We supply pump and fan installers who need a single wall-mounted unit that starts, stops and protects one three-phase motor.
The product is an enclosed magnetic motor starter, switching the motor straight onto the supply.

1. Duty: 400 V, 50 Hz, motors up to 22 kW with full-load currents of 40 to 45 A, up to 30 starts an hour. Fuses are upstream, by others.
2. Started and stopped by a gloved hand at the unit with at most 25 N. Brushing past must not start it, and stop must be found by touch. It shows from the front that the motor runs. It stays off after a supply failure.
3. Overload protection adjustable to the motor, trip class 10 to IEC 60947-4-1. It carries the set current without tripping in rooms from -5 to 40 °C. A lost phase trips it sooner than an even overload.
4. It closes firmly at 85% of rated voltage.
5. IP65. It survives knocks from ladders and trolleys.
6. At most 350 mm high, 210 mm wide and 180 mm deep. At most 5 kg, so that one fitter can hang it.
7. It fits our customers' wall frames: four M6 fixings, 105 mm apart across and 195 mm apart vertically. Supply cable enters at the top and motor cable at the bottom, through M32 glands. Bare cores are 6 to 25 mm²; earth lugs are M6.
8. 6 kV impulse withstand. Opening needs a tool, and exposed metal is earthed.
9. 20,000 a year, at a factory cost of 55 euros or less.
10. We are a medium-sized switchgear maker with moulding, machining, a press shop, welding, coil winding, painting and a toolroom. Casting, plating, rubber, springs, sintered parts, extrusions and catalogue components come from regular suppliers.

**Design reasoning**

**What 22 kW asks of the inside**

The motors draw 40 to 45 A, so I size every current path for 50 A and hold copper below 3.5 A/mm². The unit needs a three-pole contactor, a thermal relay, two buttons, a lamp and a holding contact. The holding contact bridges the start contact once the magnet closes. When the supply fails the magnet drops, and only a new press restarts the motor.

**Fitting two devices into 210 by 180 mm**

The contactor is 84 mm wide and the relay 117 mm. Side by side they need 201 mm, and the box's sealing rim adds 11 mm a side, which breaks the 210 mm limit. With the relay in front of the contactor, 112 + 92.5 mm plus 9.5 mm to the mounting plate's face makes 214 mm, against 180 mm allowed. So the relay sits below the contactor, with its switch part reaching up beside it. Current runs straight down, and three copper links join the two without cable.

Both devices, and the bracket that carries the start contact, sit on one 2.5 mm zinc-plated plate. It is assembled on the bench, then dropped over four weld studs.

**A box without corner seams**

A folded steel box has corners to weld and seal. A moulded box needs no earth lead, but it can crack where steel dents. I choose two deep-drawn shells in 1 mm DC01, powder coated. At 20,000 a year, draw tools costing 100,000 euros would add 1 euro to each starter over five years.

The shells use about 0.22 m² of sheet, or 1.7 kg per millimetre of thickness. At 2 mm the starter would pass 5 kg. Drawing asks for inside radii of 2 mm or more, and for holes pierced afterwards. The wall pads are drawn into the base.

The rim carries a 4 mm foam gasket squeezed to 2.7 mm, or 33%. Spacers at the two cover screws set that gap. The cover's skirt laps over the joint.

**Buttons that only push**

The start cap lies flush with its bezel, so a sleeve brushing past cannot press it. The stop cap stands 11 mm off the cover. Each cap travels 5.5 mm and pushes a rod: 1.5 mm of free gap, then 4 mm of work. Nothing ties the rods to the plate, so the cover lifts off; only the lamp plug and a 400 mm earth lead remain. A silicone boot seals each rod, and foam seals each bezel.

**Breaking the current twice**

A single contact on a flexible braid needs its whole opening in one place, and the braid bends at every start. A bridge breaks each phase at two points, 5 mm each, for a 7 mm stroke that includes 2 mm of spring wipe. Each bridge has an 8 × 2 mm neck: 50 / 16 = 3.1 A/mm². Its spring, at 2.8 N/mm and 5 mm of compression, gives 14 N, or 7 N a tip. The tips are silver with tin oxide, for frequent motor starts. Three steel plates at each break split and cool the arc.

**A magnet that must beat 43 N**

When the tips touch, the return spring pushes back with 17 N, the three bridge springs with 25 N and the holding contact with 1 N. The E-core has a 22 × 18 mm centre leg and 3,400 turns: 400 / (4.44 × 50 × 3,400 × 0.000396) = 1.34 T, or about 1.4 T after stacking losses. Hot and at 85% voltage I estimate 51 N of pull at that point, which is a thin margin. Copper shading rings hold the armature through each current zero. A 0.2 mm gap in the centre leg stops it sticking.

**Sensing the motor's heat for little money**

An electronic relay needs its own supply and current transformers. The cost aim favours bimetal strips. A strip carrying the current alone makes too little heat: about 0.26 milliohm × 50² = 0.6 W. So each has a heater of 3.3 mm brass wire in series, about 1.4 milliohm and 3.5 W. The current returns through the strip, so a stalled motor also heats it directly.

The hottest strip drives one slide. A second slide follows until the coldest strip or the setting cam stops it. A lever then multiplies further travel by 26.5 / 10 = 2.65, and the latch lets go after 3 mm. The cam stops the second slide after 0.18 to 1.82 mm, so tripping needs 1.24 to 2.27 mm of strip travel. That ratio of 1.83 matches (50 / 37)², which gives a 37 to 50 A dial.

To save cost, the relay has no further strip to compensate for room temperature, which fails the brief in hot rooms (point 3 of the check). Red opens the relay's contact directly and resets the latch in the same stroke. It holds the contact open meanwhile, so a held button cannot defeat a trip.

**Terminals for bare cores**

Nine tin-plated aluminium boxes, sawn from one extrusion, each take an M8 set screw. The 7.5 mm cable space accepts a 25 mm² core. Neighbouring boxes stand 7 mm apart, with a wall between them.

**Making the rest**

- **Housings, covers and arc chutes:** moulded in flame-retardant glass-filled nylon, mostly with 2.5 mm walls and 0.5° draft.
- **Levers, latch and carrier:** moulded in PBT.
- **Bobbin and slides:** PPS, because they touch hot parts.
- **Bars, bridges, links and laminations:** pressed.
- **Gaskets:** cut with steel-rule dies.
- **Bought:** lamp, start contact block, screws, studs, inserts, O-ring, sleeving and cable-tie mount.

**Order of assembly**

1. Braze the tips and heaters, then spot weld the bimetals, which are thus spared the brazing heat.
2. Put pad, core, wound bobbin and return spring in the frame. Close it with the housing, which already holds contacts, carrier and bridges.
3. Build the relay and fit its lid. At 20 °C, pass 1.15 times one mark's current until the strips settle. Turn the cam until the relay trips, then bond the dial on at that mark.
4. Screw both devices to the plate, bolt the plate into the base, and finish the control wiring.
5. Fit buttons, lamp and gasket to the cover. Plug in the lamp, bolt on the earth lead, close and test.

**Check against the brief**

1. *Duty:* at 50 A the copper carries 3.1 A/mm² at most, as in the links' and bridges' necks. Temperature rise and switching life at 30 starts an hour are to be tested.
2. *Operation:* flush start, proud stop and no restart are met. Showing that the motor runs is missed: the lamp shows that the coil is fed, not that the motor turns. Its leads must move to two of the contactor's motor-side terminals, so that welded contacts can't leave it dark over a running motor; this takes two more taps under the contactor's cover. The leads' way from there to the lamp plug is to be worked out: on that side the relay stands less than 2 mm from the contactor and rises 9 mm above the contact bars, and no lead may stray under a push rod. Even then a dark lamp doesn't prove the motor dead, as a single welded contact keeps it live without lighting the lamp; so I have the unit's instructions call for isolating the supply before work on the motor. Stop needs an estimated 15 N, to be tested. So is a gloved finger on start, which must follow the cap 5.5 mm into a mouth 22.4 mm wide. Start's force isn't shown: its return spring takes about 7 N of the 25 N allowed, and the shares of the boot and the bought contact block must be added.
3. *Protection:* the dial covers 40 to 45 A. Class 10 is to be tested; I estimate 6.5 s at 7.2 times the setting from cold. Missed in a 40 °C room: at the 37 A mark it trips at about 0.89 times the setting, and earlier still in the closed box, whose own heat this sum and the bench calibration leave out, so the dial must be set higher. As that underprotects the motor once the room cools, the relay must get a compensating bimetal strip, whose size and place are to be worked out for the air inside the box. Early tripping on a lost phase is missed at the lowest settings, where the cam stops the second slide first. Lever and cam must be proportioned anew, so that at every mark an idle strip stops that slide before the cam does; this may cost latch overlap or heater power. The model that follows has neither of these changes nor the lamp's, and can't be released without all three.
4. *85% voltage:* to be tested. I estimate 11 N of pull against 8.7 N with the magnet open, and 51 N against 43 N as the tips touch.
5. *IP65 and knocks:* to be tested. Only two screws press the rim gasket, so the rim's bow between them must be worked out before release, and the bezel gasket's landing narrows to 1.3 mm beside the cut-out's notches.
6. *Size:* met, 312 × 184 × 161 mm over the stop button, against 350 × 210 × 180 mm. *Mass:* met, estimated at 3.8 to 4.2 kg against 5 kg.
7. *Interfaces:* met, with 7 mm wall holes at 105 × 195 mm, 32.3 mm gland holes, 6 to 25 mm² terminals and an M6 earth stud.
8. *Safety:* tool-only opening and earthing are met, by two cross-recess cover screws and by M6 studs welded to both shells with a lead between them. The impulse withstand is to be tested.
9. *Cost:* not costed; parts, labour and tooling are still to be summed. The drawn shells and pressed bars serve it; the compensating strip adds to it and must be counted in the 55 euros.
10. *Making:* met. Drawing, pressing, moulding, welding, winding and painting fall to the shops you name; plating, rubber, springs and the terminal extrusion to your suppliers.

Heat needs watching too. The estimated 29 W leaves through about 0.2 m² of shell; at 8 W/m²K the shell rises 18 K. At 110% voltage in a 40 °C room the core may reach 130 °C, so the insulation class of the coil's wire and varnish must be chosen to suit.

design.py (build123d, millimetres) builds the pieces and their assembly, and ends with product, the parts list, where each made piece names the folder of its shop programs. Its other words: bodies: what moves as one, the first standing still; joins: how the copies of a body hold; joints: a tree, each at 0 in the pose drawn; after: joints that move first; stops: copies that meet at the end of a range; followers: pushed along until they touch; springs: their two ends; order: each copy with the way it comes from, and how far; show: about six seconds of the product at work; stands: false if it is held, hung or bolted down; mounted: what a wall, door or bench holds; along: threaded on before the wire is fixed; in_place: wound, tied or threaded where it sits; yearly: how many are made in a year; spec: the ratings, loads, sizes and flows of such a product; harnesses: wires and cables with their ends, holds and runs, cut to length. Part 1 of 3:

FILE: design.py
"""Enclosed direct-on-line motor starter, 400 V 50 A: contactor, thermal relay, buttons and lamp in a drawn steel box."""
from math import asin, cos, dist, radians, sin, sqrt

from build123d import *


# Sizes are given on the wall: x to the right, y up, z out of the wall.
DRAFT, DEEP_DRAFT, WALL, ROOT_R, PLAY = 0.5, 1, 2.5, 0.6, 0.2

# Enclosure
SHEET = 1
SHELL_W, SHELL_H, SHELL_R, SHELL_BOW = 162, 275, 22, 2.5
RIM_W, RIM_H, RIM_R, RIM_CORNER, EAR_W, EAR_R = 184, 312, 26, (85, 137), 88, 10
FLOOR_Z, SKIRT_Z, RIM_Z, FACE_Z = 4, 62, 76.5, 150
FLOOR_R, NECK_R, FACE_R, RIM_PLAY = 9, 3, 8, 0.6
GASKET_T, GASKET_GAP, GASKET_IN, GASKET_W = 4, 2.7, 1.8, 4.2
FLANGE_Z = RIM_Z - SHEET - GASKET_GAP
COVER_SCREWS, COVER_HOLE = [(0, s * 147.5) for s in (1, -1)], 5.5
RIVET_NUT_HOLE, RIVET_NUT_HEAD = 7, 0.6
BAND_Y, BAND_W, BAND_H, BAND_RAMP = 21, 21, 2, 5
WALL_PITCH, WALL_HOLE, PAD_D, PAD_FOOT = (105, 195), 7, 15, 31  # for M6 wall screws
WALL_HOLES = [(a * WALL_PITCH[0] / 2, b * WALL_PITCH[1] / 2) for a in (-1, 1) for b in (-1, 1)]
ENTRY_Z, ENTRY_HOLE, GROMMET_D, GROMMET_H = 36, 32.3, 44, 10  # under each grommet a gland hole M32
GROMMET_SQUEEZE, LAMP_SEAL_T, LAMP_SEAL_GAP = 0.5, 0.5, 0.4
STUDS = [(a * 25, b * 102) for a in (-1, 1) for b in (-1, 1)]  # on dimples level with the band
BASE_EARTH, COVER_EARTH, EARTH_D, EARTH_T, EARTH_L, LUG_T = (60, 68), (54, 52), 14, 2, 25, 0.8  # studs M6 with a flange for lugs M6
PLATE_T, STUD_Z = 2.5, FLOOR_Z + BAND_H + SHEET
PLATE_Z = STUD_Z + PLATE_T
PLATE_TAP, BRACKET_TAP, STRIP_TAP, COLLAR_HOLE = (4, 1.5), (3, 0.7), (3, 1.4), 4.9  # thread and height of extruded collars

# Buttons and lamp; z from the cover's face
BUTTON_X, START_Y, STOP_Y = 37, 7.5, -36
BUTTONS = [(BUTTON_X, START_Y), (BUTTON_X, STOP_Y)]
BEZEL, BEZEL_H, BEZEL_MOUTH, SLOT_L, SLOT_W = (35, 43.4), 3.5, (22.4, 30.6), 9, 1.3
BUTTON, START_H, STOP_H = (21.8, 30), 3.5, 11
CUP, SEAL, SEAL_T, SEAL_GAP, SEAL_GRIP = (26.2, 35.4), (32.6, 41), 2, 1.3, 0.55
BARB, BARB_W, NOTCH, CLIP_T, CLIP_W, CLIP_HOOK = 1.2, 8, 1.5, 2, 3.7, 0.8
CATCH_Z = -SHEET - CLIP_T - 0.25  # with room for two coats of powder
CUTOUT = [(CUP[0] + 0.3, CUP[1] + 0.3), (CUP[0] + 2 * NOTCH, SLOT_L), (SLOT_L, CUP[1] + 2 * NOTCH)]  # notched for the barbs
TRAVEL, STOP_RESERVE, CUP_FLOOR, CUP_END, ROD_END, ROD_GAP = 5.5, 1.5, -15.5, -19, -22.5, 1.5
ROD_D, ROD_FLANGE, SPIGOT_D, SOCKET_Z, SPRING_SEAT = 4.4, 10, 3.4, -3, 1.5
BOOT_T, BOOT_H, BOOT_SEAT, BOOT_STRETCH = 1, 5, 7.6, 0.25
LAMP, LAMP_HOLE, LAMP_DEPTH = (34, 91), 10.2, 26
TIE_MOUNT, TIE_MOUNT_H = (57, 98), 4.5
PRESS_Z = FACE_Z + ROD_END - ROD_GAP
BLOCK, BLOCK_Z, BLOCK_EAR, BLOCK_SCREWS = (14, 30, 17), 105, 2, [(-10.5, 0), (10.5, 0)]
BRACKET_W, BRACKET_X, BEND_R = 24, (-15.5, 20.5, 36), 2  # shelf's end, web, foot's end
TIE_HOLE, TIE_LEVELS = 4, (54, 64, 74, 84)  # for cable ties, from the mounting plate

# Contactor with three poles and a holding contact; z from the mounting plate
CONTACTOR_AT, BODY, ROOM = (-22, 30.5), (84, 114), (79.2, 109.2)
FRAME_H, DECK_Z, BODY_H, LID_T, EAR_T = 45, 81.5, 110, 2, 4.3
FEET, TIES, HOOD_SCREWS = [(47, 50), (-47, -50)], [(45.5, 34), (-45.5, -34)], [(0, 38), (0, -38)]
PITCH, CHAMBER_W = 20, 17.6
*POLES, AUX_X = [(i - 1.5) * PITCH for i in range(4)]
STROKE, WIPE, LIFT = 7, 2, 4.5
CORE_L, STACK, CENTRE_LEG, OUTER_LEG, YOKE = 64, 22, 18, 10, 11
CORE_Z, CORE_H, ARMATURE_H, RIVET_Y, RESIDUAL_GAP, CORE_PAD_T = 5, 35, 29, 24, 0.2, 4
RING, RING_T, RING_WEB, RING_Y = (25.8, 8.8), 1.5, 1.8, 29.5
RING_SLOT, DOVETAIL, STAKED_T = 2, 0.25, 1.15
BOBBIN_Z, BOBBIN_FLANGE, BOBBIN_TUBE, CHEEK_T, WING_W, SHELF_X = CORE_Z + YOKE, (47, 43), (25.6, 21.6), 1.5, 28, 55
COIL, COIL_R, TAPE_T, COIL_Y, COIL_TAIL_X, COIL_TAIL, COIL_FIX_X, COIL_SCREW_X = (45, 41), 11.5, 0.4, 7, 26.5, 9, 35, 49
HOLD_X, HOLD_Y = 16, WING_W / 2 - 1  # inner end and middle of the ribs that hold the bobbin down
SHROUD_X, SHROUD_W, SHROUD_H = 57.5, 10.4, 9  # over A1 and A2
COIL_TURNS, COIL_WIRE = 3400, 0.224  # 1.4 T in the centre leg at 400 V 50 Hz; hot and at 85% of that voltage it pulls 11 N when open
ARMATURE_Z = CORE_Z + CORE_H + STROKE + ARMATURE_H
PIN_Z, PIN_HOLE, PIN_GRIP = ARMATURE_Z - YOKE / 2, 3.1, STACK + 6
BAR_W, BAR_T, TIP_D, TIP_H, TIP_Y, FIX_Y, TERMINAL_Y = 12, 2, 8, 1.5, 13, 38, 49
STRIP_W, STRIP_T, PIP_D, PIP_H, PIP_Y, STRIP_FIX_Y, STRIP_SCREW_Y = 7, 1.6, 4, 1, 9, 16, 24
MAIN_BRIDGE, CONTROL_BRIDGE = (10.5, 35, 8, 2), (7, 23, 4, 1)  # width, length, neck, thickness
MAIN_SILL = DECK_Z + BAR_T + 2 * TIP_H + STROKE - WIPE
AUX_SILL = DECK_Z + STRIP_T + 2 * PIP_H + STROKE - WIPE
TOWER, TOWER_TOP, FLAG_W, FLAGS = (15, 10), 109.5, 3, [(POLES[0], 0), (AUX_X, 0)]
CHUTE_W, CHUTE_L, CHUTE_Y, CHUTE_BACK = 16.6, 12, 31, 2
ARC_PLATE, ARC_LEVELS = (14, 9.8, 1), (3, 6, 9)
CAGE, CAGE_FLOOR, CAGE_TOP, TONGUE_W, MOUTH = (13, 11), 2.5, 7, 8, 7.5  # box terminals for bare cores of 6 to 25 mm2
GRUB_D, GRUB_L, KEY_HOLE, GUARD_T = 8, 16, 7, 2.5
TAPS, INSERT_D, INSERT_L = (POLES[0], POLES[2]), 4, 6  # the control circuit is fed from the screws that fix L1 and L3
PILOT, FIX_HOLE, BOSS_D = 2.4, 3.2, 6.2  # for 2.9 tapping screws

# x and y from the stop button's axis, z from the mounting plate
PHASES = [x + CONTACTOR_AT[0] - BUTTON_X for x in POLES]
CASE, SWITCH_END, CASE_H, SHELF_Y = (-101, 16, -37, 9), 33.5, 90.5, -52.5
SEAT_Z, WELL_Z, SLIDE_Z, SLIDE_T, SLIDE_W = 22, 63, 84, 1.5, 9.6
ROOF_Z, WALL_X = SEAT_Z + BODY_H - DECK_Z, PHASES[-1] + PITCH / 2
LOAD_FIX, LINK_FIX, LOAD_Y, LOAD_END = (0, -35.5), (2.5, -4.5), -44.5, -26
RELAY_FEET, LID_SCREWS, ROOF_SCREW = [(-106, -14), (21, -20)], [(0, 16), (0, -16), (-24, -12)], (PHASES[0] + PITCH / 2, LOAD_Y)
ROW_Y, BIMETAL_X, BIMETAL_W, BIMETAL_T, BIMETAL_H, BIMETAL_LAP = -21.5, 1, 10, 1.5, 53, 6.5
ROOT_Z, WARP = 34, 3.1  # the strips' curve is taken as a lean of up to WARP degrees
SUPPORT_W, SUPPORT_T, SUPPORT_END, SUPPORT_TAP, ANCHORS = 22, 1.5, -8.2, (3, 1), [(-4.5, 0), (-4.5, 7.4)]
SUPPORT_X, SUPPORT_Z = BIMETAL_X + (BIMETAL_T + SUPPORT_T) / 2, SEAT_Z + BAR_T
HEATER_D, HEATER_SPAN, HEATER_RISE, HEATER_BENDS = 3.3, 8, 4.5, 7  # 1.4 milliohm
TAB_T, TAB_FOOT, TAB_LAP = 0.8, 2.5, 9.5
HEATER_ROWS = [*[((-1) ** (i + 1) * HEATER_SPAN / 2, i * HEATER_RISE) for i in range(HEATER_BENDS)],
               (BIMETAL_X + TAB_T + (BIMETAL_T + HEATER_D) / 2, HEATER_BENDS * HEATER_RISE)]  # x and z of its straights
LINK_W, LINK_T, LINK_Y, LINK_FOOT, LINK_END = 15, 2, 3, -8.5, CONTACTOR_AT[1] - TERMINAL_Y + CAGE[1] / 2 - STOP_Y
LEAD_Z, LINK_NECK_Z = ROOT_Z + 3.5, ROOT_Z + 10
TAB_UP = LEAD_Z + HEATER_ROWS[-1][1] - ROOT_Z
LEVER_X, PUSH_Y, FOLLOW_Y, PEG_D = -33, ROW_Y + 5, ROW_Y - 5, 3
LATCH_W, LATCH_NOSE, LATCH_POST, LATCH_TRAVEL, TAIL_X = 9, -13, -28, 7.7, -16
DIAL_AT, DIAL_D, DIAL_SWING, DIAL_STOP_R, DIAL_STOP_D, DIAL_RING, MARKS = (-22.5, FOLLOW_Y - 1.5), 6, 75, 7.2, 3.4, 1.55, (37, 40, 43, 46, 50)
DIAL_Z, DIAL_SOCKET = CASE_H + LID_T + 0.3, 3
CAM_R, CAM_STEP, CAM_GAP, CAM_TOP, CAM_PIVOT, CAM_FLANGE = 3.6, 1, 1, 3.6, 1.3, 10.6  # radius and gap to the slide at mid scale; step in a quarter turn
SWITCH_Z, PIVOT_Z, ROCKER_ARM, ROCKER_T, TRIP_GAP = 79, 79.5, 8, 4, 2.5
BREAK_Z = SWITCH_Z - 2 * PIP_H - CONTROL_BRIDGE[3]
GUIDE_T, STEM_D, STEM_L = 2, 2.8, 21
KEY_D, KEY_T, KEY_PLAY, COLLAR_H, KEY_TRAVEL = 8, 3, 0.7, 16, TRAVEL - ROD_GAP

# Springs: wire, outside, active coils, free length, fitted length
BUTTON_SPRING = (0.9, 15, 4, 25, SPRING_SEAT - CUP_FLOOR - BOOT_T)
RETURN_SPRING = (2, 36.5, 2.5, 25.5, ARMATURE_Z - YOKE - FRAME_H)
MAIN_SPRING = (0.8, 7.5, 5, 16.5, 13.5)
CONTROL_SPRING = (0.3, 4, 8, 16, BREAK_Z - GUIDE_T - WELL_Z)
TRIP_SPRING = (0.35, 4, 11, 20, CONTROL_SPRING[4] - TRIP_GAP)
LATCH_SPRING = (0.3, 5, 8, 16.5, 12)

SIDES, MIDDLE = (1, -1), [(0, 0)]


def boss(size, z0, z1, at=MIDDLE, r=0, end_r=0, draft=DRAFT, sides=0, mode=Mode.ADD):
    """A drafted extrusion that narrows from z0 to z1. size: a diameter, (width, height) or (x0, x1, y0, y1).
    r rounds its corners, end_r the edges at z1."""
    with BuildSketch(Plane.XY.offset(z0)) as plan:
        with Locations(*at):
            if sides:
                RegularPolygon(size / 2, sides, major_radius=False)
            elif not isinstance(size, tuple):
                Circle(size / 2)
            elif len(size) == 2:
                Rectangle(*size)
            else:
                with Locations((size[0], size[2])):
                    Rectangle(size[1] - size[0], size[3] - size[2], align=Align.MIN)
        if r:
            fillet(plan.vertices(), r)
    solid = extrude(plan.sketch, abs(z1 - z0), taper=draft, mode=Mode.PRIVATE)
    if end_r:
        solid = Compound([s.fillet(end_r, s.edges().group_by(Axis.Z)[-1]) for s in solid.solids()])
    add(solid if z1 > z0 else solid.mirror(Plane.XY.offset(z0)), mode=mode)


def pocket(size, z0, z1, at=MIDDLE, **how):
    boss(size, z0, z1, at, mode=Mode.SUBTRACT, **how)


def slab(size, z0, z1, at=MIDDLE, **how):
    boss(size, z0, z1, at, draft=0, **how)


def hole(size, z0, z1, at=MIDDLE, **how):
    pocket(size, z0, z1, at, draft=0, **how)


def grown(size, by):
    if len(size) == 2:
        return (size[0] + 2 * by, size[1] + 2 * by)
    return (size[0] - by, size[1] + by, size[2] - by, size[3] + by)


def both_ends(xs, y):
    return [(x, s * y) for x in xs for s in SIDES]


def turned(*profile):
    with BuildPart() as p:
        with BuildSketch(Plane.XZ):
            Polygon(*profile, align=None)
        revolve(axis=Axis.Z)
    return p.part


def bent_strip(plane, corners, thickness, radius, width):
    """Strip bent along the corners of its middle line."""
    with BuildSketch(plane) as section:
        with BuildLine():
            FilletPolyline(*corners, radius=radius + thickness / 2)
        trace(line_width=thickness)
    extrude(section.sketch, width / 2, both=True)


def tapped(tap, thickness, z, at, way=-1):
    """Threads in collars that are extruded from the sheet's face at z, downward or upward."""
    d, height = tap
    slab(d + thickness, z, z + way * height, at)
    hole(d, z + way * height, z - way * thickness, at)


# ---- Enclosure

def shell_outline(inset):
    x, y = SHELL_W / 2 - SHELL_BOW, SHELL_H / 2
    with BuildSketch() as s:
        with BuildLine():
            for k in SIDES:
                ThreePointArc((k * x, -k * y), (k * SHELL_W / 2, 0), (k * x, k * y))
                Line((k * x, k * y), (-k * x, k * y))
        make_face()
        fillet(s.vertices(), SHELL_R)
        if inset:
            offset(amount=-inset)
    return s.sketch


def rim_outline(inset):
    x, y = RIM_CORNER
    with BuildSketch() as s:
        with BuildLine():
            for k in SIDES:
                ThreePointArc((k * x, -k * y), (k * RIM_W / 2, 0), (k * x, k * y))
                Polyline((k * x, k * y), (k * EAR_W / 2, k * RIM_H / 2), (-k * EAR_W / 2, k * RIM_H / 2), (-k * x, k * y))
        make_face()
        fillet([v for v in s.vertices() if abs(v.Y) < RIM_H / 2 - 1], RIM_R)
        fillet([v for v in s.vertices() if abs(v.Y) > RIM_H / 2 - 1], EAR_R)
        if inset:
            offset(amount=-inset)
    return s.sketch


def level(part, z):
    return part.faces().filter_by(Plane.XY).sort_by(lambda f: abs(f.center().Z - z))[0]


def cover_form(inset):
    """All that lies behind the cover's outer skin (inset 0) or its inner skin (inset SHEET)."""
    rim, shell = rim_outline(inset), shell_outline(inset)
    with BuildPart() as p:
        extrude(Pos(0, 0, SKIRT_Z) * rim, RIM_Z - inset - SKIRT_Z, dir=(0, 0, 1))
        extrude(Pos(0, 0, SKIRT_Z) * shell, FACE_Z - inset - SKIRT_Z, dir=(0, 0, 1))
        fillet(level(p, FACE_Z).edges(), FACE_R - inset)
        fillet(level(p, RIM_Z).inner_wires()[0].edges(), NECK_R + inset)
        fillet(level(p, RIM_Z).outer_wire().edges(), NECK_R - inset)
    return p.part


def base_form(inset):
    """All that lies before the base's outer skin (inset 0) or its inner skin (inset SHEET)."""
    shell, floor, flange = shell_outline(inset), FLOOR_Z + inset, FLANGE_Z - SHEET + inset
    shift, up = inset / 5, (Align.CENTER, Align.CENTER, Align.MIN)  # the shift keeps the sheet even on slopes
    with BuildPart() as p:
        extrude(Pos(0, 0, floor) * shell, flange - floor, dir=(0, 0, 1))
        slab(grown((RIM_W, RIM_H), 20), flange, FLANGE_Z + 20)
        fillet(level(p, floor).edges(), FLOOR_R - inset)
        fillet(level(p, flange).inner_wires()[0].edges(), NECK_R + inset)
        with BuildSketch(Plane.YZ):
            top, foot = BAND_W / 2 + shift, BAND_W / 2 + BAND_RAMP + shift
            with Locations((BAND_Y, floor)):
                Polygon((-foot, 0), (foot, 0), (top, BAND_H), (-top, BAND_H), align=None)
        extrude(amount=SHELL_W, both=True, mode=Mode.SUBTRACT)
        with Locations(*[(x, y, inset) for x, y in WALL_HOLES]):
            Cone(PAD_D / 2 - shift, PAD_FOOT / 2 - shift, FLOOR_Z, align=up)
        with Locations(*[(x, y, floor) for x, y in STUDS]):
            Cone(PAD_D / 2 + 4 + shift, PAD_D / 2 + shift, BAND_H, align=up, mode=Mode.SUBTRACT)
    return p.part


def make_cover():
    with BuildPart() as p:
        add(cover_form(0))
        add(cover_form(SHEET), mode=Mode.SUBTRACT)
        for size in CUTOUT:
            hole(size, FACE_Z - SHEET, FACE_Z, BUTTONS, r=0.5)
        hole(LAMP_HOLE, FACE_Z - SHEET, FACE_Z, [LAMP])
        hole(COVER_HOLE, RIM_Z - SHEET, RIM_Z, COVER_SCREWS)
    return p.part


def make_base():
    trim = rim_outline(SHEET + RIM_PLAY)
    with BuildPart() as p:
        add(base_form(0))
        add(base_form(SHEET), mode=Mode.SUBTRACT)
        extrude(trim, RIM_Z, both=True, mode=Mode.INTERSECT)
        hole(WALL_HOLE, 0, SHEET, WALL_HOLES)
        hole(RIVET_NUT_HOLE, FLANGE_Z - SHEET, FLANGE_Z, COVER_SCREWS)
        with Locations((0, 0, ENTRY_Z)):
            Cylinder(ENTRY_HOLE / 2, RIM_H, rotation=(90, 0, 0), mode=Mode.SUBTRACT)
    return p.part


def make_rim_gasket():
    outside, inside = shell_outline(-GASKET_IN - GASKET_W), shell_outline(-GASKET_IN)
    with BuildPart() as p:
        extrude(outside, GASKET_T, dir=(0, 0, 1))
        extrude(inside, GASKET_T, dir=(0, 0, 1), mode=Mode.SUBTRACT)
    return p.part


def make_entry_grommet():
    """Its skin is pierced for the cable."""
    r, neck, h = GROMMET_D / 2, ENTRY_HOLE / 2 + GROMMET_SQUEEZE, GROMMET_H
    with BuildPart() as p:
        add(turned((0, h - 1.5), (neck - 3, h - 1.5), (neck - 3, -5), (neck - 1, -5), (neck + 2, -2), (neck + 2, -SHEET), (neck, -SHEET),
                   (neck, 0), (r + 1, 0), (r + 1, 4), (r, 4), (r, h), (0, h)))
        fillet(p.edges().group_by(Axis.Z)[-1], 1)
    return p.part


def make_mounting_plate():
    feet = [(x + CONTACTOR_AT[0], y + CONTACTOR_AT[1]) for x, y in FEET] + [(x + BUTTON_X, y + STOP_Y) for x, y in RELAY_FEET]
    with BuildPart() as p:
        with BuildSketch() as s:  # notched for the wall screws and the earth stud
            Rectangle(72, 224)
            Rectangle(151, 178)
            with Locations((36, 36)):
                Rectangle(60, 60, align=Align.MIN, mode=Mode.SUBTRACT)
            fillet(s.vertices(), 4)
        extrude(amount=PLATE_T)
        hole(9, 0, PLATE_T, STUDS)
        tapped(PLATE_TAP, PLATE_T, 0, feet)
    return p.part


def make_start_bracket():
    (shelf, web, foot), low, high = BRACKET_X, PLATE_T / 2, BLOCK_Z - PLATE_Z - PLATE_T / 2
    with BuildPart() as p:
        bent_strip(Plane.XZ, [(shelf, high), (web, high), (web, low), (foot, low)], PLATE_T, BEND_R, BRACKET_W)
        tapped(BRACKET_TAP, PLATE_T, high - low, BLOCK_SCREWS)
        with Locations(*[(web, 0, z) for z in TIE_LEVELS]):
            Cylinder(TIE_HOLE / 2, PLATE_T, rotation=(0, 90, 0), mode=Mode.SUBTRACT)
    return p.part


# ---- Buttons

def bezel_slots():
    """Size and places of the windows through which the mould forms the four barbs."""
    return [((SLOT_W, SLOT_L), [(s * (CUP[0] + SLOT_W) / 2, 0) for s in SIDES]), ((SLOT_L, SLOT_W), both_ends([0], (CUP[1] + SLOT_W) / 2))]


def make_bezel():
    with BuildPart() as p:
        boss(BEZEL, 0, BEZEL_H, r=2.5, draft=2)
        fillet(p.edges().group_by(Axis.Z)[-1], 0.6)
        hole(SEAL, 0, SEAL_GAP, r=1.5)
        boss(CUP, SEAL_GAP, CUP_FLOOR - 2, r=0.5)
        boss(ROD_D + 4, CUP_FLOOR, CUP_END)
        pocket(BEZEL_MOUTH, BEZEL_H, CUP_FLOOR, r=0.6)
        slab(BOOT_SEAT, CUP_FLOOR, CUP_FLOOR + 1.5)
        pocket(ROD_D + 0.4, CUP_END, CUP_FLOOR + 1.5)
        for size, at in bezel_slots():
            hole(size, SEAL_GAP, BEZEL_H, at)
        for turn in range(4):
            wall = CUP[turn % 2] / 2
            with BuildSketch(Plane.XZ.rotated((0, 0, 90 * turn))):
                Polygon((wall - 0.5, CATCH_Z - 5), (wall + BARB, CATCH_Z - 1.5), (wall + BARB, CATCH_Z), (wall - 0.5, CATCH_Z), align=None)
            extrude(amount=BARB_W / 2, both=True)
    return p.part


def make_bezel_clip():
    """Slides in between the cover and the barbs, and snaps round the cup's far corners."""
    (x, y), mouth = (CUP[0] / 2, CUP[1] / 2), CUP[1] / 2 - CLIP_HOOK
    with BuildPart() as p:
        with BuildSketch():
            RectangleRounded(*grown(CUP, CLIP_W), 1.5)
            RectangleRounded(*grown(CUP, 0.1), 0.4, mode=Mode.SUBTRACT)
            jaw = [(0, -mouth), (x + 1, -mouth), (x + CLIP_W, -y - 0.5)]
            Polygon(*jaw, *[(u, -v) for u, v in reversed(jaw)], align=None, mode=Mode.SUBTRACT)
        extrude(amount=CLIP_T)
        with BuildSketch(Plane.XZ):  # ramps that draw the bezel down on its gasket
            Polygon((x - 1, 0), (x + CLIP_W, 0), (x + CLIP_W, 0.9), align=None)
        extrude(amount=CUP[1], both=True, mode=Mode.SUBTRACT)
        with BuildSketch(Plane.XZ):
            Polygon((-x - 0.5, 0), (-x, 0), (-x, 0.4), align=None)
        extrude(amount=BARB_W / 2 + 1, both=True, mode=Mode.SUBTRACT)
    return p.part


def make_bezel_gasket():
    """It also grips the cup, so that water in the slots gets no further."""
    with BuildPart() as p:
        slab(grown(SEAL, SEAL_GRIP), 0, SEAL_T, r=2)
        hole(grown(CUP, -SEAL_GRIP), 0, SEAL_T, r=1)
    return p.part


def button_cap(top, travel):
    with BuildPart() as p:
        boss(BUTTON, CUP_FLOOR + travel, top, r=1)
        fillet(p.edges().group_by(Axis.Z)[-1], 0.4)
        pocket(grown(BUTTON, -1.5), CUP_FLOOR + travel, top - 2, r=0.8, end_r=ROOT_R)
        hole(grown(BUTTON, -2), top, top - 0.3)
        if top - 2 > SPRING_SEAT:
            boss(BUTTON_SPRING[1] + 0.6, top - 2, SPRING_SEAT)
            pocket(BUTTON_SPRING[1] - 2.2, SPRING_SEAT, top - 2)
        boss(SPIGOT_D + 3.2, top - 2, SOCKET_Z)
        pocket(SPIGOT_D + 0.06, SOCKET_Z, top - 2)
    return p.part


def make_start_button():
    with BuildPart() as p:
        add(button_cap(START_H, TRAVEL))
        hole((1.2, 14), START_H, START_H - 0.6)  # tactile bar
    return p.part


def make_stop_button():
    with BuildPart() as p:
        add(button_cap(STOP_H, TRAVEL + STOP_RESERVE))  # the relay's key bottoms first
        with BuildSketch(Plane.XY.offset(STOP_H)):  # tactile ring
            Circle(7)
            Circle(5.8, mode=Mode.SUBTRACT)
        extrude(amount=-0.6, mode=Mode.SUBTRACT)
    return p.part


def make_push_rod():
    with BuildPart() as p:
        slab(ROD_FLANGE, CUP_END - 2, CUP_END)
        slab(ROD_D, ROD_END, CUP_END - 2)
        boss(ROD_D, CUP_END, SOCKET_Z)
        boss(SPIGOT_D, SOCKET_Z, SPRING_SEAT - 0.5)
    return p.part


def make_rod_boot():
    """Stretched over the rod and the bezel's collar; the button's spring stands on its flange."""
    lip, seat = ROD_D / 2 - BOOT_STRETCH, BOOT_SEAT / 2 - BOOT_STRETCH
    return turned((seat, 0), (8.5, 0), (8.5, BOOT_T), (seat + BOOT_T, BOOT_T), (seat + BOOT_T, 2.2), (lip + BOOT_T, 3.8), (lip + BOOT_T, BOOT_H),
                  (lip, BOOT_H), (lip, 3.4), (seat, 1.8))



def make_contactor_frame():
    with BuildPart() as p:
        boss(BODY, 0, FRAME_H, r=3)
        boss((13, 10), 0, EAR_T, [(x - s * 1.5, y) for s, (x, y) in zip(SIDES, FEET)], r=2)
        boss(9, 0, FRAME_H, TIES)
        pocket(ROOM, FRAME_H, WALL, r=1.5, end_r=ROOT_R)
        boss((2, 32), WALL, BOBBIN_Z, [(s * (STACK / 2 + 1 + PLAY), 0) for s in SIDES])  # nest of the core
        boss((16, 2), WALL, BOBBIN_Z, both_ends([0], CORE_L / 2 + 1 + PLAY))
        hole((BODY[0], WING_W + 2 * PLAY), FRAME_H, FRAME_H - WALL)
        hole(4.5, 0, EAR_T, FEET)
        pocket(4.6, 0, FRAME_H - 16, TIES)
        pocket(2.9, FRAME_H, FRAME_H - 14, TIES)
    return p.part


def make_core_pad():
    with BuildPart() as p:
        slab((STACK, CORE_L), 0, CORE_PAD_T, r=2)
    return p.part


def e_core(height, holes):
    with BuildPart() as p:
        slab((STACK, CORE_L), 0, height)
        window = (CORE_L - CENTRE_LEG) / 2 - OUTER_LEG
        hole((STACK, window), YOKE, height, both_ends([0], (CENTRE_LEG + window) / 2))
        with Locations(*[(0, y, YOKE / 2) for y in holes]):
            Cylinder(PIN_HOLE / 2, STACK, rotation=(0, 90, 0), mode=Mode.SUBTRACT)
    return p.part


def dovetail(at, height, mode):
    """The slot of a shading ring, from its floor at (y, z) up to height."""
    floor = RING_SLOT / 2 + DOVETAIL
    top = floor - DOVETAIL * height / RING_SLOT
    with BuildSketch(Plane.YZ) as section:
        with Locations(*at):
            Polygon((-floor, 0), (floor, 0), (top, height), (-top, height), align=None)
    extrude(section.sketch, STACK / 2, both=True, mode=mode)


def make_fixed_core(stock=0):
    with BuildPart() as p:
        add(e_core(CORE_H + stock, (RIVET_Y, -RIVET_Y)))
        dovetail([(s * (RING_Y - (RING[1] - RING_WEB) / 2), CORE_H - RING_SLOT) for s in SIDES], RING_SLOT + stock, Mode.SUBTRACT)
    return p.part


def make_armature(stock=0):
    """Its centre leg is ground short, so that it can't stick."""
    with BuildPart() as p:
        add(e_core(ARMATURE_H + stock, (RIVET_Y, 0, -RIVET_Y)))
        if not stock:
            hole((STACK, CENTRE_LEG), ARMATURE_H - RESIDUAL_GAP, ARMATURE_H)
    return p.part


def make_shading_ring(staked=True):
    """Its inner web is staked flat, so that it fills the pole's dovetail."""
    web = [(0, (RING_WEB - RING[1]) / 2)]
    with BuildPart() as p:
        slab(RING, 0, RING_T, r=1)
        hole(grown(RING, -RING_WEB), 0, RING_T, r=0.3)
        if staked:
            hole((STACK, RING_SLOT + 1), STAKED_T, RING_T, web)
            dovetail([(y, 0) for _, y in web], STAKED_T, Mode.ADD)
    return p.part


def make_bobbin():
    """Nothing stands between the planes of its cheeks, where the wire runs in; the terminals go on after winding."""
    under = FRAME_H - WALL
    with BuildPart() as p:
        slab(BOBBIN_FLANGE, BOBBIN_Z, BOBBIN_Z + CHEEK_T, r=6)
        slab(BOBBIN_TUBE, BOBBIN_Z, FRAME_H + 3, r=2)
        slab(BOBBIN_FLANGE, under, FRAME_H, r=6)
        slab((0.5 - BODY[0] / 2, SHELF_X, -WING_W / 2, WING_W / 2), under, FRAME_H)  # wings and terminal shelf
        pocket(grown((STACK, CENTRE_LEG), 0.45), FRAME_H + 3, BOBBIN_Z)
        pocket(grown((STACK, CENTRE_LEG), 0.85), FRAME_H + 3, CORE_Z + CORE_H - 1, r=1)  # the armature runs clear
        hole((BOBBIN_TUBE[0] / 2 + 0.5, SHELF_X, -1.3, 1.3), BOBBIN_Z, BOBBIN_Z + CHEEK_T, both_ends([0], COIL_Y))  # slots for the leads
        hole(FIX_HOLE, under, FRAME_H, both_ends([COIL_FIX_X], COIL_Y))
        hole(COLLAR_HOLE, under, FRAME_H, both_ends([COIL_SCREW_X], COIL_Y))
        hole((-STRIP_T / 2 - PLAY, STRIP_T / 2 + BEND_R + PLAY, -STRIP_W / 2 - PLAY, STRIP_W / 2 + PLAY), under, FRAME_H, both_ends([COIL_TAIL_X], COIL_Y))
    return p.part


def make_coil():
    with BuildPart() as p:
        slab(COIL, BOBBIN_Z + CHEEK_T, FRAME_H - WALL, r=COIL_R)
        hole(BOBBIN_TUBE, BOBBIN_Z, FRAME_H, r=2)
    return p.part


def make_coil_tape():
    with BuildPart() as p:
        slab(grown(COIL, TAPE_T), BOBBIN_Z + CHEEK_T, FRAME_H - WALL, r=COIL_R + TAPE_T)
        hole(COIL, BOBBIN_Z, FRAME_H, r=COIL_R)
    return p.part


def make_coil_terminal():
    x, z = COIL_TAIL_X, STRIP_T / 2
    with BuildPart() as p:
        bent_strip(Plane.XZ, [(x, -COIL_TAIL), (x, z), (SHELF_X - 1, z)], STRIP_T, BEND_R, STRIP_W)
        hole(PILOT, 0, STRIP_T, [(COIL_FIX_X, 0)])
        tapped(STRIP_TAP, STRIP_T, 0, [(COIL_SCREW_X, 0)])
    return p.part


def make_carrier():
    """Drawn lying as it is moulded: y runs along the stroke."""
    half, bar = TOWER[1] / 2, DECK_Z - WALL
    towers = [([(x, 0) for x in POLES], MAIN_SILL, MAIN_BRIDGE, MAIN_SPRING), ([(AUX_X, 0)], AUX_SILL, CONTROL_BRIDGE, CONTROL_SPRING)]
    reach, window = AUX_X + TOWER[0] / 2, TOWER[0] / 2 - 2
    with BuildPart() as p:
        boss((-reach, reach, ARMATURE_Z, bar), 0, half)
        boss((-1.4, 1.4, PIN_Z - 4.5, bar), 0, half, [(s * (STACK / 2 + 1.6), 0) for s in SIDES])  # cheeks
        boss((-TOWER[0] / 2, TOWER[0] / 2, ARMATURE_Z, TOWER_TOP), 0, half, [(x, 0) for x in (*POLES, AUX_X)])
        boss((-FLAG_W / 2, FLAG_W / 2, TOWER_TOP - 1, BODY_H + LID_T + STROKE), 0, half, FLAGS)  # flush with the cover when closed
        for at, sill, (_, _, neck, t), spring in towers:
            pocket((-window, window, bar, sill - WALL), half, 1, at)
            pocket((-neck / 2 - PLAY, neck / 2 + PLAY, sill, sill + LIFT), half, 0, at)
            pocket((-window, window, sill + LIFT - 0.4, sill + t + spring[4]), half, 0, at)
        pocket((-window, window, TOWER_TOP - 5, TOWER_TOP - WALL), half, 1, [(AUX_X, 0)])
        mirror(about=Plane.XY)
        for at, sill, (_, _, _, t), spring in towers:  # pegs guide the springs and stop the bridges
            with Locations(*[(x, sill + t + (LIFT + spring[4] + 1) / 2) for x, _ in at]):
                Cylinder(0.3 * spring[1], spring[4] + 1 - LIFT, rotation=(90, 0, 0))
        with Locations((0, PIN_Z)):
            Cylinder(PIN_HOLE / 2, STACK + 8, rotation=(0, 90, 0), mode=Mode.SUBTRACT)
    return p.part


def cage_seats(z, at):
    """Wells and ribs that take the terminal boxes' tightening torque and the cable's pull."""
    boss(grown(CAGE, 2), z, z - CAGE_FLOOR - 2, at)
    boss((3, 2), z, z + 14, [(x + a * (CAGE[0] / 2 + 1.65), y + b * (CAGE[1] / 2 - 1.2)) for x, y in at for a in SIDES for b in SIDES])
    pocket(grown(CAGE, 0.15), z, z - CAGE_FLOOR - PLAY, at)


def screw_wells(z, at, bore=PILOT):
    boss(BOSS_D, z, z - 11, at)
    pocket(bore, z, z - 9, at)


def make_contactor_housing():
    lanes, under, side = (*POLES, AUX_X), DECK_Z - WALL, BODY[0] / 2 - 1
    with BuildPart() as p:
        boss(BODY, FRAME_H, BODY_H, r=3)
        slab((11, 9), FRAME_H, FRAME_H + 3, [(x - s, y) for s, (x, y) in zip(SIDES, TIES)], r=2)
        hole(3.9, FRAME_H, FRAME_H + 3, TIES)
        pocket(ROOM, FRAME_H, under, r=1.5, end_r=ROOT_R)
        boss((side - HOLD_X, WALL), under, FRAME_H, both_ends([s * (side + HOLD_X) / 2 for s in SIDES], HOLD_Y))  # ribs take the core's pull and rebound off the bobbin's wings
        fillet(p.edges(Select.NEW), 0.5)
        pocket((CHAMBER_W, BODY[1] + 2), BODY_H, DECK_Z, [(x, 0) for x in lanes])
        for y in (CHUTE_Y + 1.1, CHUTE_Y - CHUTE_L - 1.1):  # ribs hold the arc chutes and shut their plates in
            boss((3.7, 2), DECK_Z, BODY_H, both_ends([x + s * 8 for x in POLES for s in SIDES], y))
        for xs, w in ((POLES, BAR_W), ([AUX_X], STRIP_W)):  # kerbs that keep the contacts straight
            slab((PITCH, 2), DECK_Z, DECK_Z + 1.5, both_ends(xs, TIP_Y - 1))
            hole((w + PLAY, 2), DECK_Z, DECK_Z + 1.5, both_ends(xs, TIP_Y - 1))
        hole(grown(TOWER, PLAY), under, DECK_Z, [(x, 0) for x in lanes])
        cage_seats(DECK_Z, both_ends(POLES, TERMINAL_Y))
        boss(2 * INSERT_D + PLAY, DECK_Z, DECK_Z - INSERT_L - 3, both_ends(POLES, FIX_Y))
        hole(INSERT_D, DECK_Z, DECK_Z - INSERT_L - 1, both_ends(POLES, FIX_Y))
        screw_wells(DECK_Z, both_ends([AUX_X], STRIP_FIX_Y))
        screw_wells(DECK_Z, both_ends([AUX_X], STRIP_SCREW_Y), 3.4)
        hole(COLLAR_HOLE, DECK_Z, DECK_Z - STRIP_TAP[1] - PLAY, both_ends([AUX_X], STRIP_SCREW_Y))
        pocket((8, 9), BODY_H, DECK_Z, both_ends([BODY[0] / 2], STRIP_SCREW_Y))  # wire ways of 13 and 14
        pocket((8, 7), BODY_H, DECK_Z + 1, [(x, FIX_Y) for x in (-BODY[0] / 2, PITCH, BODY[0] / 2)])  # and of the control taps
        boss(BOSS_D + 0.5, DECK_Z, BODY_H, HOOD_SCREWS)
        pocket(PILOT, BODY_H, BODY_H - 10, HOOD_SCREWS)
        pocket(3, under, BODY_H - 12, HOOD_SCREWS)
        boss((BODY[0] / 2 - 1, SHROUD_X, -WING_W / 2, WING_W / 2), FRAME_H, FRAME_H + SHROUD_H + LID_T)
        pocket((BODY[0] / 2, SHROUD_X + 1, -SHROUD_W / 2, SHROUD_W / 2), FRAME_H, FRAME_H + SHROUD_H, both_ends([0], COIL_Y))
        hole(6.5, FRAME_H + SHROUD_H, FRAME_H + SHROUD_H + LID_T, both_ends([COIL_SCREW_X], COIL_Y))
        hole((8, STRIP_W + 2 * PLAY), FRAME_H, FRAME_H + STRIP_T + PLAY, both_ends([BODY[0] / 2], COIL_Y))
    return p.part


def make_contactor_cover():
    """It stays on for wiring: a 4 mm key passes its holes, the terminal screws don't."""
    end, deck = BODY[1] / 2 - PLAY + GUARD_T / 2, DECK_Z - BODY_H
    with BuildPart() as p:
        slab((BODY[0] - 1, 2 * end + GUARD_T), 0, LID_T, r=2)
        boss((BODY[0] - 6, GUARD_T), 0, deck, [(0, end)])  # finger guards
        boss((BODY[0] - 6, GUARD_T), 0, CASE_H + LID_T + 0.7 - BODY_H, [(0, -end)])
        pocket((MOUTH, 2 * GUARD_T), deck, deck + BAR_T + MOUTH, [(x, end) for x in POLES])
        pocket((2.5, 2 * GUARD_T), deck, -6, [(x, end) for x in POLES])  # arc vents
        hole(grown((FLAG_W, TOWER[1]), PLAY), 0, LID_T, FLAGS)
        hole(KEY_HOLE, 0, LID_T, both_ends(POLES, TERMINAL_Y) + both_ends([AUX_X], STRIP_SCREW_Y))
        hole(5.4, 0, LID_T, [(x, FIX_Y) for x in TAPS])
        hole(FIX_HOLE, 0, LID_T, HOOD_SCREWS)
    return p.part


def power_bar(start, fix, terminal):
    """A bar along y with a fixing hole; its tongue lies in the terminal box."""
    way = 1 if terminal > start else -1
    with BuildPart() as p:
        with BuildSketch() as s:
            for width, end in ((BAR_W, terminal - way * (CAGE[1] / 2 + 0.5)), (TONGUE_W, terminal + way * CAGE[1] / 2)):
                with Locations((0, (start + end) / 2)):
                    Rectangle(width, abs(end - start))
            fillet(s.vertices(), 0.8)
        extrude(amount=BAR_T)
        hole(FIX_HOLE, 0, BAR_T, [fix])
    return p.part


def make_main_contact():
    return power_bar(TIP_Y - 5, (0, FIX_Y), TERMINAL_Y)


def make_control_contact():
    with BuildPart() as p:
        slab((-STRIP_W / 2, STRIP_W / 2, PIP_Y - 2.5, STRIP_SCREW_Y + 5), 0, STRIP_T, r=1)
        hole(FIX_HOLE, 0, STRIP_T, [(0, STRIP_FIX_Y)])
        tapped(STRIP_TAP, STRIP_T, 0, [(0, STRIP_SCREW_Y)])
    return p.part


def bridge(width, length, neck, thickness):
    with BuildPart() as p:
        slab((width, length), 0, thickness, r=1.5)
        hole((4, TOWER[1] + 3 * PLAY), 0, thickness, [(s * (neck / 2 + 2), 0) for s in SIDES], r=0.5)
    return p.part


def make_main_bridge():
    return bridge(*MAIN_BRIDGE)


def make_control_bridge():
    return bridge(*CONTROL_BRIDGE)


def contact_tip(d, h):
    """Crowned, so that a tilted bridge doesn't make on an edge."""
    with BuildPart() as p:
        with BuildSketch(Plane.XZ):
            with BuildLine():
                rim = Polyline((0, h), (0, 0), (d / 2, 0), (d / 2, h - 0.2))
                TangentArc(rim @ 0, rim @ 1, tangent=(1, 0))
            make_face()
        revolve(axis=Axis.Z)
    return p.part


def make_main_tip():
    return contact_tip(TIP_D, TIP_H)


def make_control_tip():
    return contact_tip(PIP_D, PIP_H)


def make_arc_chute():
    """Drawn lying on its vented back: y runs from the fixed contact to the cover."""
    height = BODY_H - DECK_Z - BAR_T
    with BuildPart() as p:
        boss((-CHUTE_W / 2, CHUTE_W / 2, 0, height), 0, CHUTE_L)
        pocket((ARC_PLATE[0] - 2, 3 * height), CHUTE_L, CHUTE_BACK)
        pocket(grown(ARC_PLATE[::2], PLAY), CHUTE_L, CHUTE_BACK, [(0, y) for y in ARC_LEVELS])
        hole((8, 1.4), 0, CHUTE_BACK, [(0, y + 1.5) for y in ARC_LEVELS])
    return p.part


def make_arc_plate():
    w, length, t = ARC_PLATE
    with BuildPart() as p:
        with BuildSketch() as s:
            Polygon((-w / 2, 0), (w / 2, 0), (w / 2, length), (4, length), (0, length / 2), (-4, length), (-w / 2, length), align=None)
            fillet(s.vertices(), 0.5)
        extrude(amount=t)
    return p.part


def make_terminal_box():
    """Its screw presses the core onto the bar's tongue, which lies on the window's floor."""
    window = BAR_T + MOUTH
    with BuildPart() as p:
        with BuildSketch(Plane.XZ):
            with Locations((0, -CAGE_FLOOR)):
                Rectangle(CAGE[0], CAGE_FLOOR + window + CAGE_TOP, align=(Align.CENTER, Align.MIN))
            Rectangle(TONGUE_W + 2 * PLAY, window, align=(Align.CENTER, Align.MIN), mode=Mode.SUBTRACT)
        extrude(amount=CAGE[1] / 2, both=True)
        hole(GRUB_D, window, window + CAGE_TOP)
    return p.part


# ---- Thermal relay

def make_relay_housing():
    left, right, low, high = CASE
    phases, guide = [(x, 0) for x in PHASES], SLIDE_Z + SLIDE_T
    arms, partition, key_stop = (ROCKER_ARM, -ROCKER_ARM), PHASES[0] + PITCH / 2, CASE_H - KEY_T - KEY_TRAVEL
    switch = (-right, right, low, SWITCH_END)
    with BuildPart() as p:
        boss(CASE, 0, CASE_H)
        boss(switch, 0, CASE_H)
        boss((left, WALL_X + 2, SHELF_Y, low + 2), 0, ROOF_Z)
        boss((13, 10), 0, EAR_T, [(x + s * 1.5, y) for s, (x, y) in zip(SIDES, RELAY_FEET)], r=2)
        # rooms of the slides, the phases, the load terminals and the switch
        pocket(grown(CASE, -2.7), CASE_H, SLIDE_Z)
        pocket((-9, 9, low + 3, high - 3), SLIDE_Z, SEAT_Z, phases, r=1.2)
        pocket((-CHAMBER_W / 2, CHAMBER_W / 2, SHELF_Y - 1, low), ROOF_Z, SEAT_Z, phases)
        pocket((BAR_W + 1.6, 10), CASE_H, SEAT_Z, [(x, low) for x in PHASES])
        pocket((TONGUE_W + 0.6, 8), CASE_H, DECK_Z - 0.5, [(x, high) for x in PHASES])
        pocket(grown(switch, -2.7), CASE_H, WELL_Z)
        pocket((STRIP_W + 1, 8), CASE_H, SWITCH_Z - 1, [(x, y) for x in arms for y in switch[2:]])
        # cored out from behind
        for size, floor in (((left + WALL, WALL_X - WALL, SHELF_Y + WALL, high - WALL), SEAT_Z),
                            ((WALL_X + 1, 0.5 - right, low + WALL, high - WALL), SLIDE_Z), (grown(switch, -WALL), WELL_Z)):
            pocket(size, 0, floor - WALL, r=2.5, end_r=ROOT_R, draft=DEEP_DRAFT)
        boss((TAIL_X - 3.5, TAIL_X + 2, -4.5, 4.5), SLIDE_Z, SLIDE_Z - 7)  # bay of the rocker's tail
        pocket((TAIL_X - 1.3, TAIL_X + 4, -2.5, 2.5), SLIDE_Z, SLIDE_Z - 5)
        # poles: terminal seats, kerbs that keep the terminals straight, pads of the strips' supports
        boss(BOSS_D + 0.4, SEAT_Z, ROOF_Z, [ROOF_SCREW])
        screw_wells(SEAT_Z, [(x + u, y) for x in PHASES for u, y in (LOAD_FIX, LINK_FIX)])
        cage_seats(SEAT_Z, [(x, LOAD_Y) for x in PHASES])
        pocket(PILOT, ROOF_Z, ROOF_Z - 9, [ROOF_SCREW])
        pocket(2.8, SEAT_Z - WALL, ROOF_Z - 11, [ROOF_SCREW])
        slab((PITCH, 2), SEAT_Z, SEAT_Z + 1.5, [(x, LOAD_END - 2) for x in PHASES])
        hole((BAR_W + PLAY, 2), SEAT_Z, SEAT_Z + 1.5, [(x, LOAD_END - 2) for x in PHASES])
        slab((-9, 0.5, LOAD_END + 0.5, ROW_Y + SUPPORT_W / 2), SEAT_Z, SUPPORT_Z, phases)
        hole(FIX_HOLE, SEAT_Z - WALL, SUPPORT_Z, [(x + u, ROW_Y + v) for x in PHASES for u, v in ANCHORS])
        # switch: terminal posts, ways of the bridges and their guides, rocker bearings that also stop the key, barrier
        for y, post, bore in ((STRIP_FIX_Y, BOSS_D + PLAY, PILOT), (STRIP_SCREW_Y, COLLAR_HOLE + 2.6, COLLAR_HOLE)):
            boss(post, WELL_Z, SWITCH_Z, both_ends(arms, y))
            pocket(bore, SWITCH_Z, SWITCH_Z - 12, both_ends(arms, y))
        boss((1.5, TOWER[1]), WELL_Z, BREAK_Z + 1, [(x + s * 3, 0) for x in arms for s in SIDES])
        boss(BOSS_D, WELL_Z, WELL_Z - 8, [(x, 0) for x in arms])
        hole(STEM_D + PLAY, WELL_Z, WELL_Z - 8, [(x, 0) for x in arms])
        boss((6.6, 2.8), WELL_Z, key_stop, both_ends([0], 3.5))
        for y0, y1 in ((low + 1.7, -8.8), (8.8, SWITCH_END - 1.7)):
            boss((-1, 1, y0, y1), WELL_Z, CASE_H)
        pocket((PEG_D + PLAY, 12), key_stop, PIVOT_Z - PEG_D / 2 - 0.1)
        # guides of slides and latch, the latch spring's post, the cam's footstep
        slab((1.6, 3), SLIDE_Z, guide, [(x, ROW_Y + s * (SLIDE_W + 1.9)) for x in (partition, WALL_X + 2) for s in SIDES])
        slab((18, 2), SLIDE_Z, guide, both_ends([LATCH_POST + 2], LATCH_W / 2 + 1 + PLAY))
        boss((2, 5), SLIDE_Z, CASE_H - PLAY, [(LATCH_POST - 1, 0)])
        hole(PEG_D + PLAY, SLIDE_Z, SLIDE_Z - CAM_PIVOT, [DIAL_AT])
        boss(BOSS_D + 0.4, WELL_Z, CASE_H, LID_SCREWS[:2])
        pocket(3, WELL_Z - WALL, CASE_H - 11, LID_SCREWS[:2])
        boss(BOSS_D, SLIDE_Z, CASE_H, LID_SCREWS[2:])
        slab(BOSS_D, SLIDE_Z, CASE_H - 11, LID_SCREWS[2:])
        hole(PILOT, CASE_H, CASE_H - 9, LID_SCREWS)
        hole(4.5, 0, EAR_T, RELAY_FEET)
    return p.part


def under_lid():
    """The room under the lid's two steps."""
    with BuildPart() as p:
        for y, z in ((SHELF_Y, ROOF_Z), (CASE[2], CASE_H)):
            boss((CASE[0] - 30, CASE[1] + 30, y, SWITCH_END + 30), SEAT_Z - CASE_H, z - CASE_H)
    return p.part


def make_relay_lid():
    """It steps down over the phase rooms and the motor terminals, whose screws it keeps captive."""
    (left, right, low, _), seat, roof = CASE, SEAT_Z - CASE_H, ROOF_Z - CASE_H
    stop = radians(DIAL_SWING) + asin((1 + DIAL_STOP_D / 2) / DIAL_STOP_R)
    with BuildPart() as p:
        boss((left, WALL_X + 2, low - LID_T, low + 3), seat, LID_T)
        boss((left, WALL_X + 2, SHELF_Y - LID_T, low), seat, roof + LID_T)
        add(under_lid(), mode=Mode.SUBTRACT)
        slab(grown(CASE, -0.7), 0, LID_T)
        slab(grown((-right, right, low, SWITCH_END), -0.7), 0, LID_T)
        pocket((MOUTH, 3 * LID_T), seat, seat + BAR_T + MOUTH, [(x, SHELF_Y) for x in PHASES])
        boss((TONGUE_W, 1.8), roof, seat + BAR_T + 3, [(x, low - 1) for x in PHASES])  # wire stops
        hole((1.6, 10), 0, LID_T, [(x + u, -4) for x in PHASES for u in (-5, 0, 5)])  # vents
        boss((1.5, 2 * SLIDE_W - 1), 0, SLIDE_Z + SLIDE_T + PLAY - CASE_H, [(x + 7, ROW_Y) for x in PHASES])  # over the slides
        boss((PEG_D - PLAY, 2.6), 0, PIVOT_Z + PEG_D / 2 + 0.1 - CASE_H, both_ends([0], 6.2))  # caps of the rocker's bearings
        boss(DIAL_STOP_D, LID_T, LID_T + 2.5, [(DIAL_AT[0] + s * DIAL_STOP_R * sin(stop), DIAL_AT[1] + DIAL_STOP_R * cos(stop)) for s in SIDES])
        boss(KEY_D + 4.4, LID_T, COLLAR_H)
        pocket(KEY_D + 0.3, 0, COLLAR_H)
        hole(DIAL_D + PLAY, 0, LID_T, [DIAL_AT])
        hole(FIX_HOLE, 0, LID_T, LID_SCREWS)
        hole(6.5, 0, LID_T, both_ends((ROCKER_ARM, -ROCKER_ARM), STRIP_SCREW_Y))
        hole(KEY_HOLE, roof, roof + LID_T, [(x, LOAD_Y) for x in PHASES])
        hole(FIX_HOLE, roof, roof + LID_T, [ROOF_SCREW])
        for amps in MARKS:  # the strips' travel goes with the square of the current
            share = (amps ** 2 - MARKS[0] ** 2) / (MARKS[-1] ** 2 - MARKS[0] ** 2)
            with Locations(Pos(*DIAL_AT, LID_T) * Rot(0, 0, DIAL_SWING * (1 - 2 * share)) * Pos(0, DIAL_STOP_R + 2.3)):
                Box(0.6, 3, 0.6, mode=Mode.SUBTRACT)
    return p.part


def make_load_terminal():
    return power_bar(LOAD_END, LOAD_FIX, LOAD_Y)


def make_bimetal_support():
    """Anchored by two screws of its own. With the relay cold and open, its upright is bent until the strip's tip lies on a gauge."""
    z = SUPPORT_T / 2
    with BuildPart() as p:
        bent_strip(Plane.XZ, [(SUPPORT_END, z), (SUPPORT_X, z), (SUPPORT_X, ROOT_Z - SUPPORT_Z)], SUPPORT_T, SUPPORT_T, SUPPORT_W)
        tapped(SUPPORT_TAP, SUPPORT_T, SUPPORT_T, ANCHORS, way=1)
    return p.part


def make_bimetal():
    """Drawn lying: y runs from its root to its tip."""
    with BuildPart() as p:
        slab((-BIMETAL_W / 2, BIMETAL_W / 2, -BIMETAL_LAP, BIMETAL_H), 0, BIMETAL_T, r=0.8)
    return p.part


def make_heater_sleeve():
    with BuildPart() as p:
        slab(grown((BIMETAL_T, BIMETAL_W), 0.3), 0.5, TAB_UP - TAB_FOOT - 0.5, r=0.3)
        hole((BIMETAL_T, BIMETAL_W), 0, BIMETAL_H)
    return p.part

def make_weld_tab():
    """Drawn lying. The heater is brazed to it before it is spot welded to the strip, which bears no brazing heat."""
    with BuildPart() as p:
        slab((-BIMETAL_W / 2, BIMETAL_W / 2, TAB_UP - TAB_FOOT, TAB_UP + TAB_LAP), 0, TAB_T, r=0.8)
    return p.part


def make_heater():
    """A flat coil from the link up round the bimetal. The current comes back down through the strip, which a stalled motor thus heats at once."""
    half, lead = BIMETAL_W / 2, (-HEATER_SPAN / 2, LINK_Y + LINK_T - ROW_Y, 0)
    with BuildPart() as p:
        with BuildLine():
            Line(lead, (lead[0], -half, 0))
            for i, ((x0, z0), (x1, z1)) in enumerate(zip(HEATER_ROWS, HEATER_ROWS[1:])):
                s, radius = -SIDES[i % 2], dist((x0, z0), (x1, z1)) / 2
                ThreePointArc((x0, s * half, z0), ((x0 + x1) / 2, s * (half + radius), (z0 + z1) / 2), (x1, s * half, z1))
                Line((x1, s * half, z1), (x1, -s * half, z1))
        with BuildSketch(Plane(lead, z_dir=(0, 1, 0))):
            Circle(HEATER_D / 2)
        sweep()
    return p.part


def make_input_link():
    """Its tongue is clamped in the contactor's terminal box."""
    y, low, z = LINK_Y + LINK_T / 2, SEAT_Z + LINK_T / 2, DECK_Z + BAR_T + LINK_T / 2
    with BuildPart() as p:
        bent_strip(Plane.YZ, [(LINK_FOOT, low), (y, low), (y, LINK_NECK_Z)], LINK_T, BEND_R, LINK_W)
        bent_strip(Plane.YZ, [(y, LINK_NECK_Z), (y, z), (LINK_END, z)], LINK_T, BEND_R, TONGUE_W)
        hole(FIX_HOLE, low - LINK_T, low + LINK_T, [LINK_FIX])
        with Locations((-HEATER_SPAN / 2, y, LEAD_Z)):
            Cylinder(HEATER_D / 2 + 0.05, LINK_T, rotation=(90, 0, 0), mode=Mode.SUBTRACT)
    return p.part


def make_push_slide():
    """The hottest strip drives it."""
    faces = [x + BIMETAL_X - BIMETAL_T / 2 for x in PHASES]
    with BuildPart() as p:
        slab((faces[0] - 4, LEVER_X + 4, -SLIDE_W / 2, SLIDE_W / 2), 0, SLIDE_T, r=0.5)
        hole((0, 5.5, -SLIDE_W, 0.5), 0, SLIDE_T, [(x, 0) for x in faces], r=0.5)
        hole(PEG_D + 0.1, 0, SLIDE_T, [(LEVER_X, 0)])
    return p.part


def make_follow_slide():
    """It goes as far as the coldest strip and the setting cam let it."""
    faces = [x + BIMETAL_X + BIMETAL_T / 2 for x in PHASES]
    stop = DIAL_AT[0] + CAM_R + CAM_GAP
    with BuildPart() as p:
        slab((faces[0], stop + 3.5, -SLIDE_W / 2, SLIDE_W / 2), 0, SLIDE_T, r=0.5)
        hole((-5.5, 0, -0.5, SLIDE_W), 0, SLIDE_T, [(x, 0) for x in faces[1:]], r=0.5)
        hole((-PEG_D / 2, 4.6, -PEG_D / 2 - PLAY, SLIDE_W), 0, SLIDE_T, [(LEVER_X, 0)], r=0.5)
        hole((stop - 7.5, stop, -SLIDE_W, 0.5), 0, SLIDE_T, r=0.5)
        slab((stop, stop + 2, -SLIDE_W / 2, 1), SLIDE_T, CAM_TOP - 0.3)  # lug that meets the cam
    return p.part
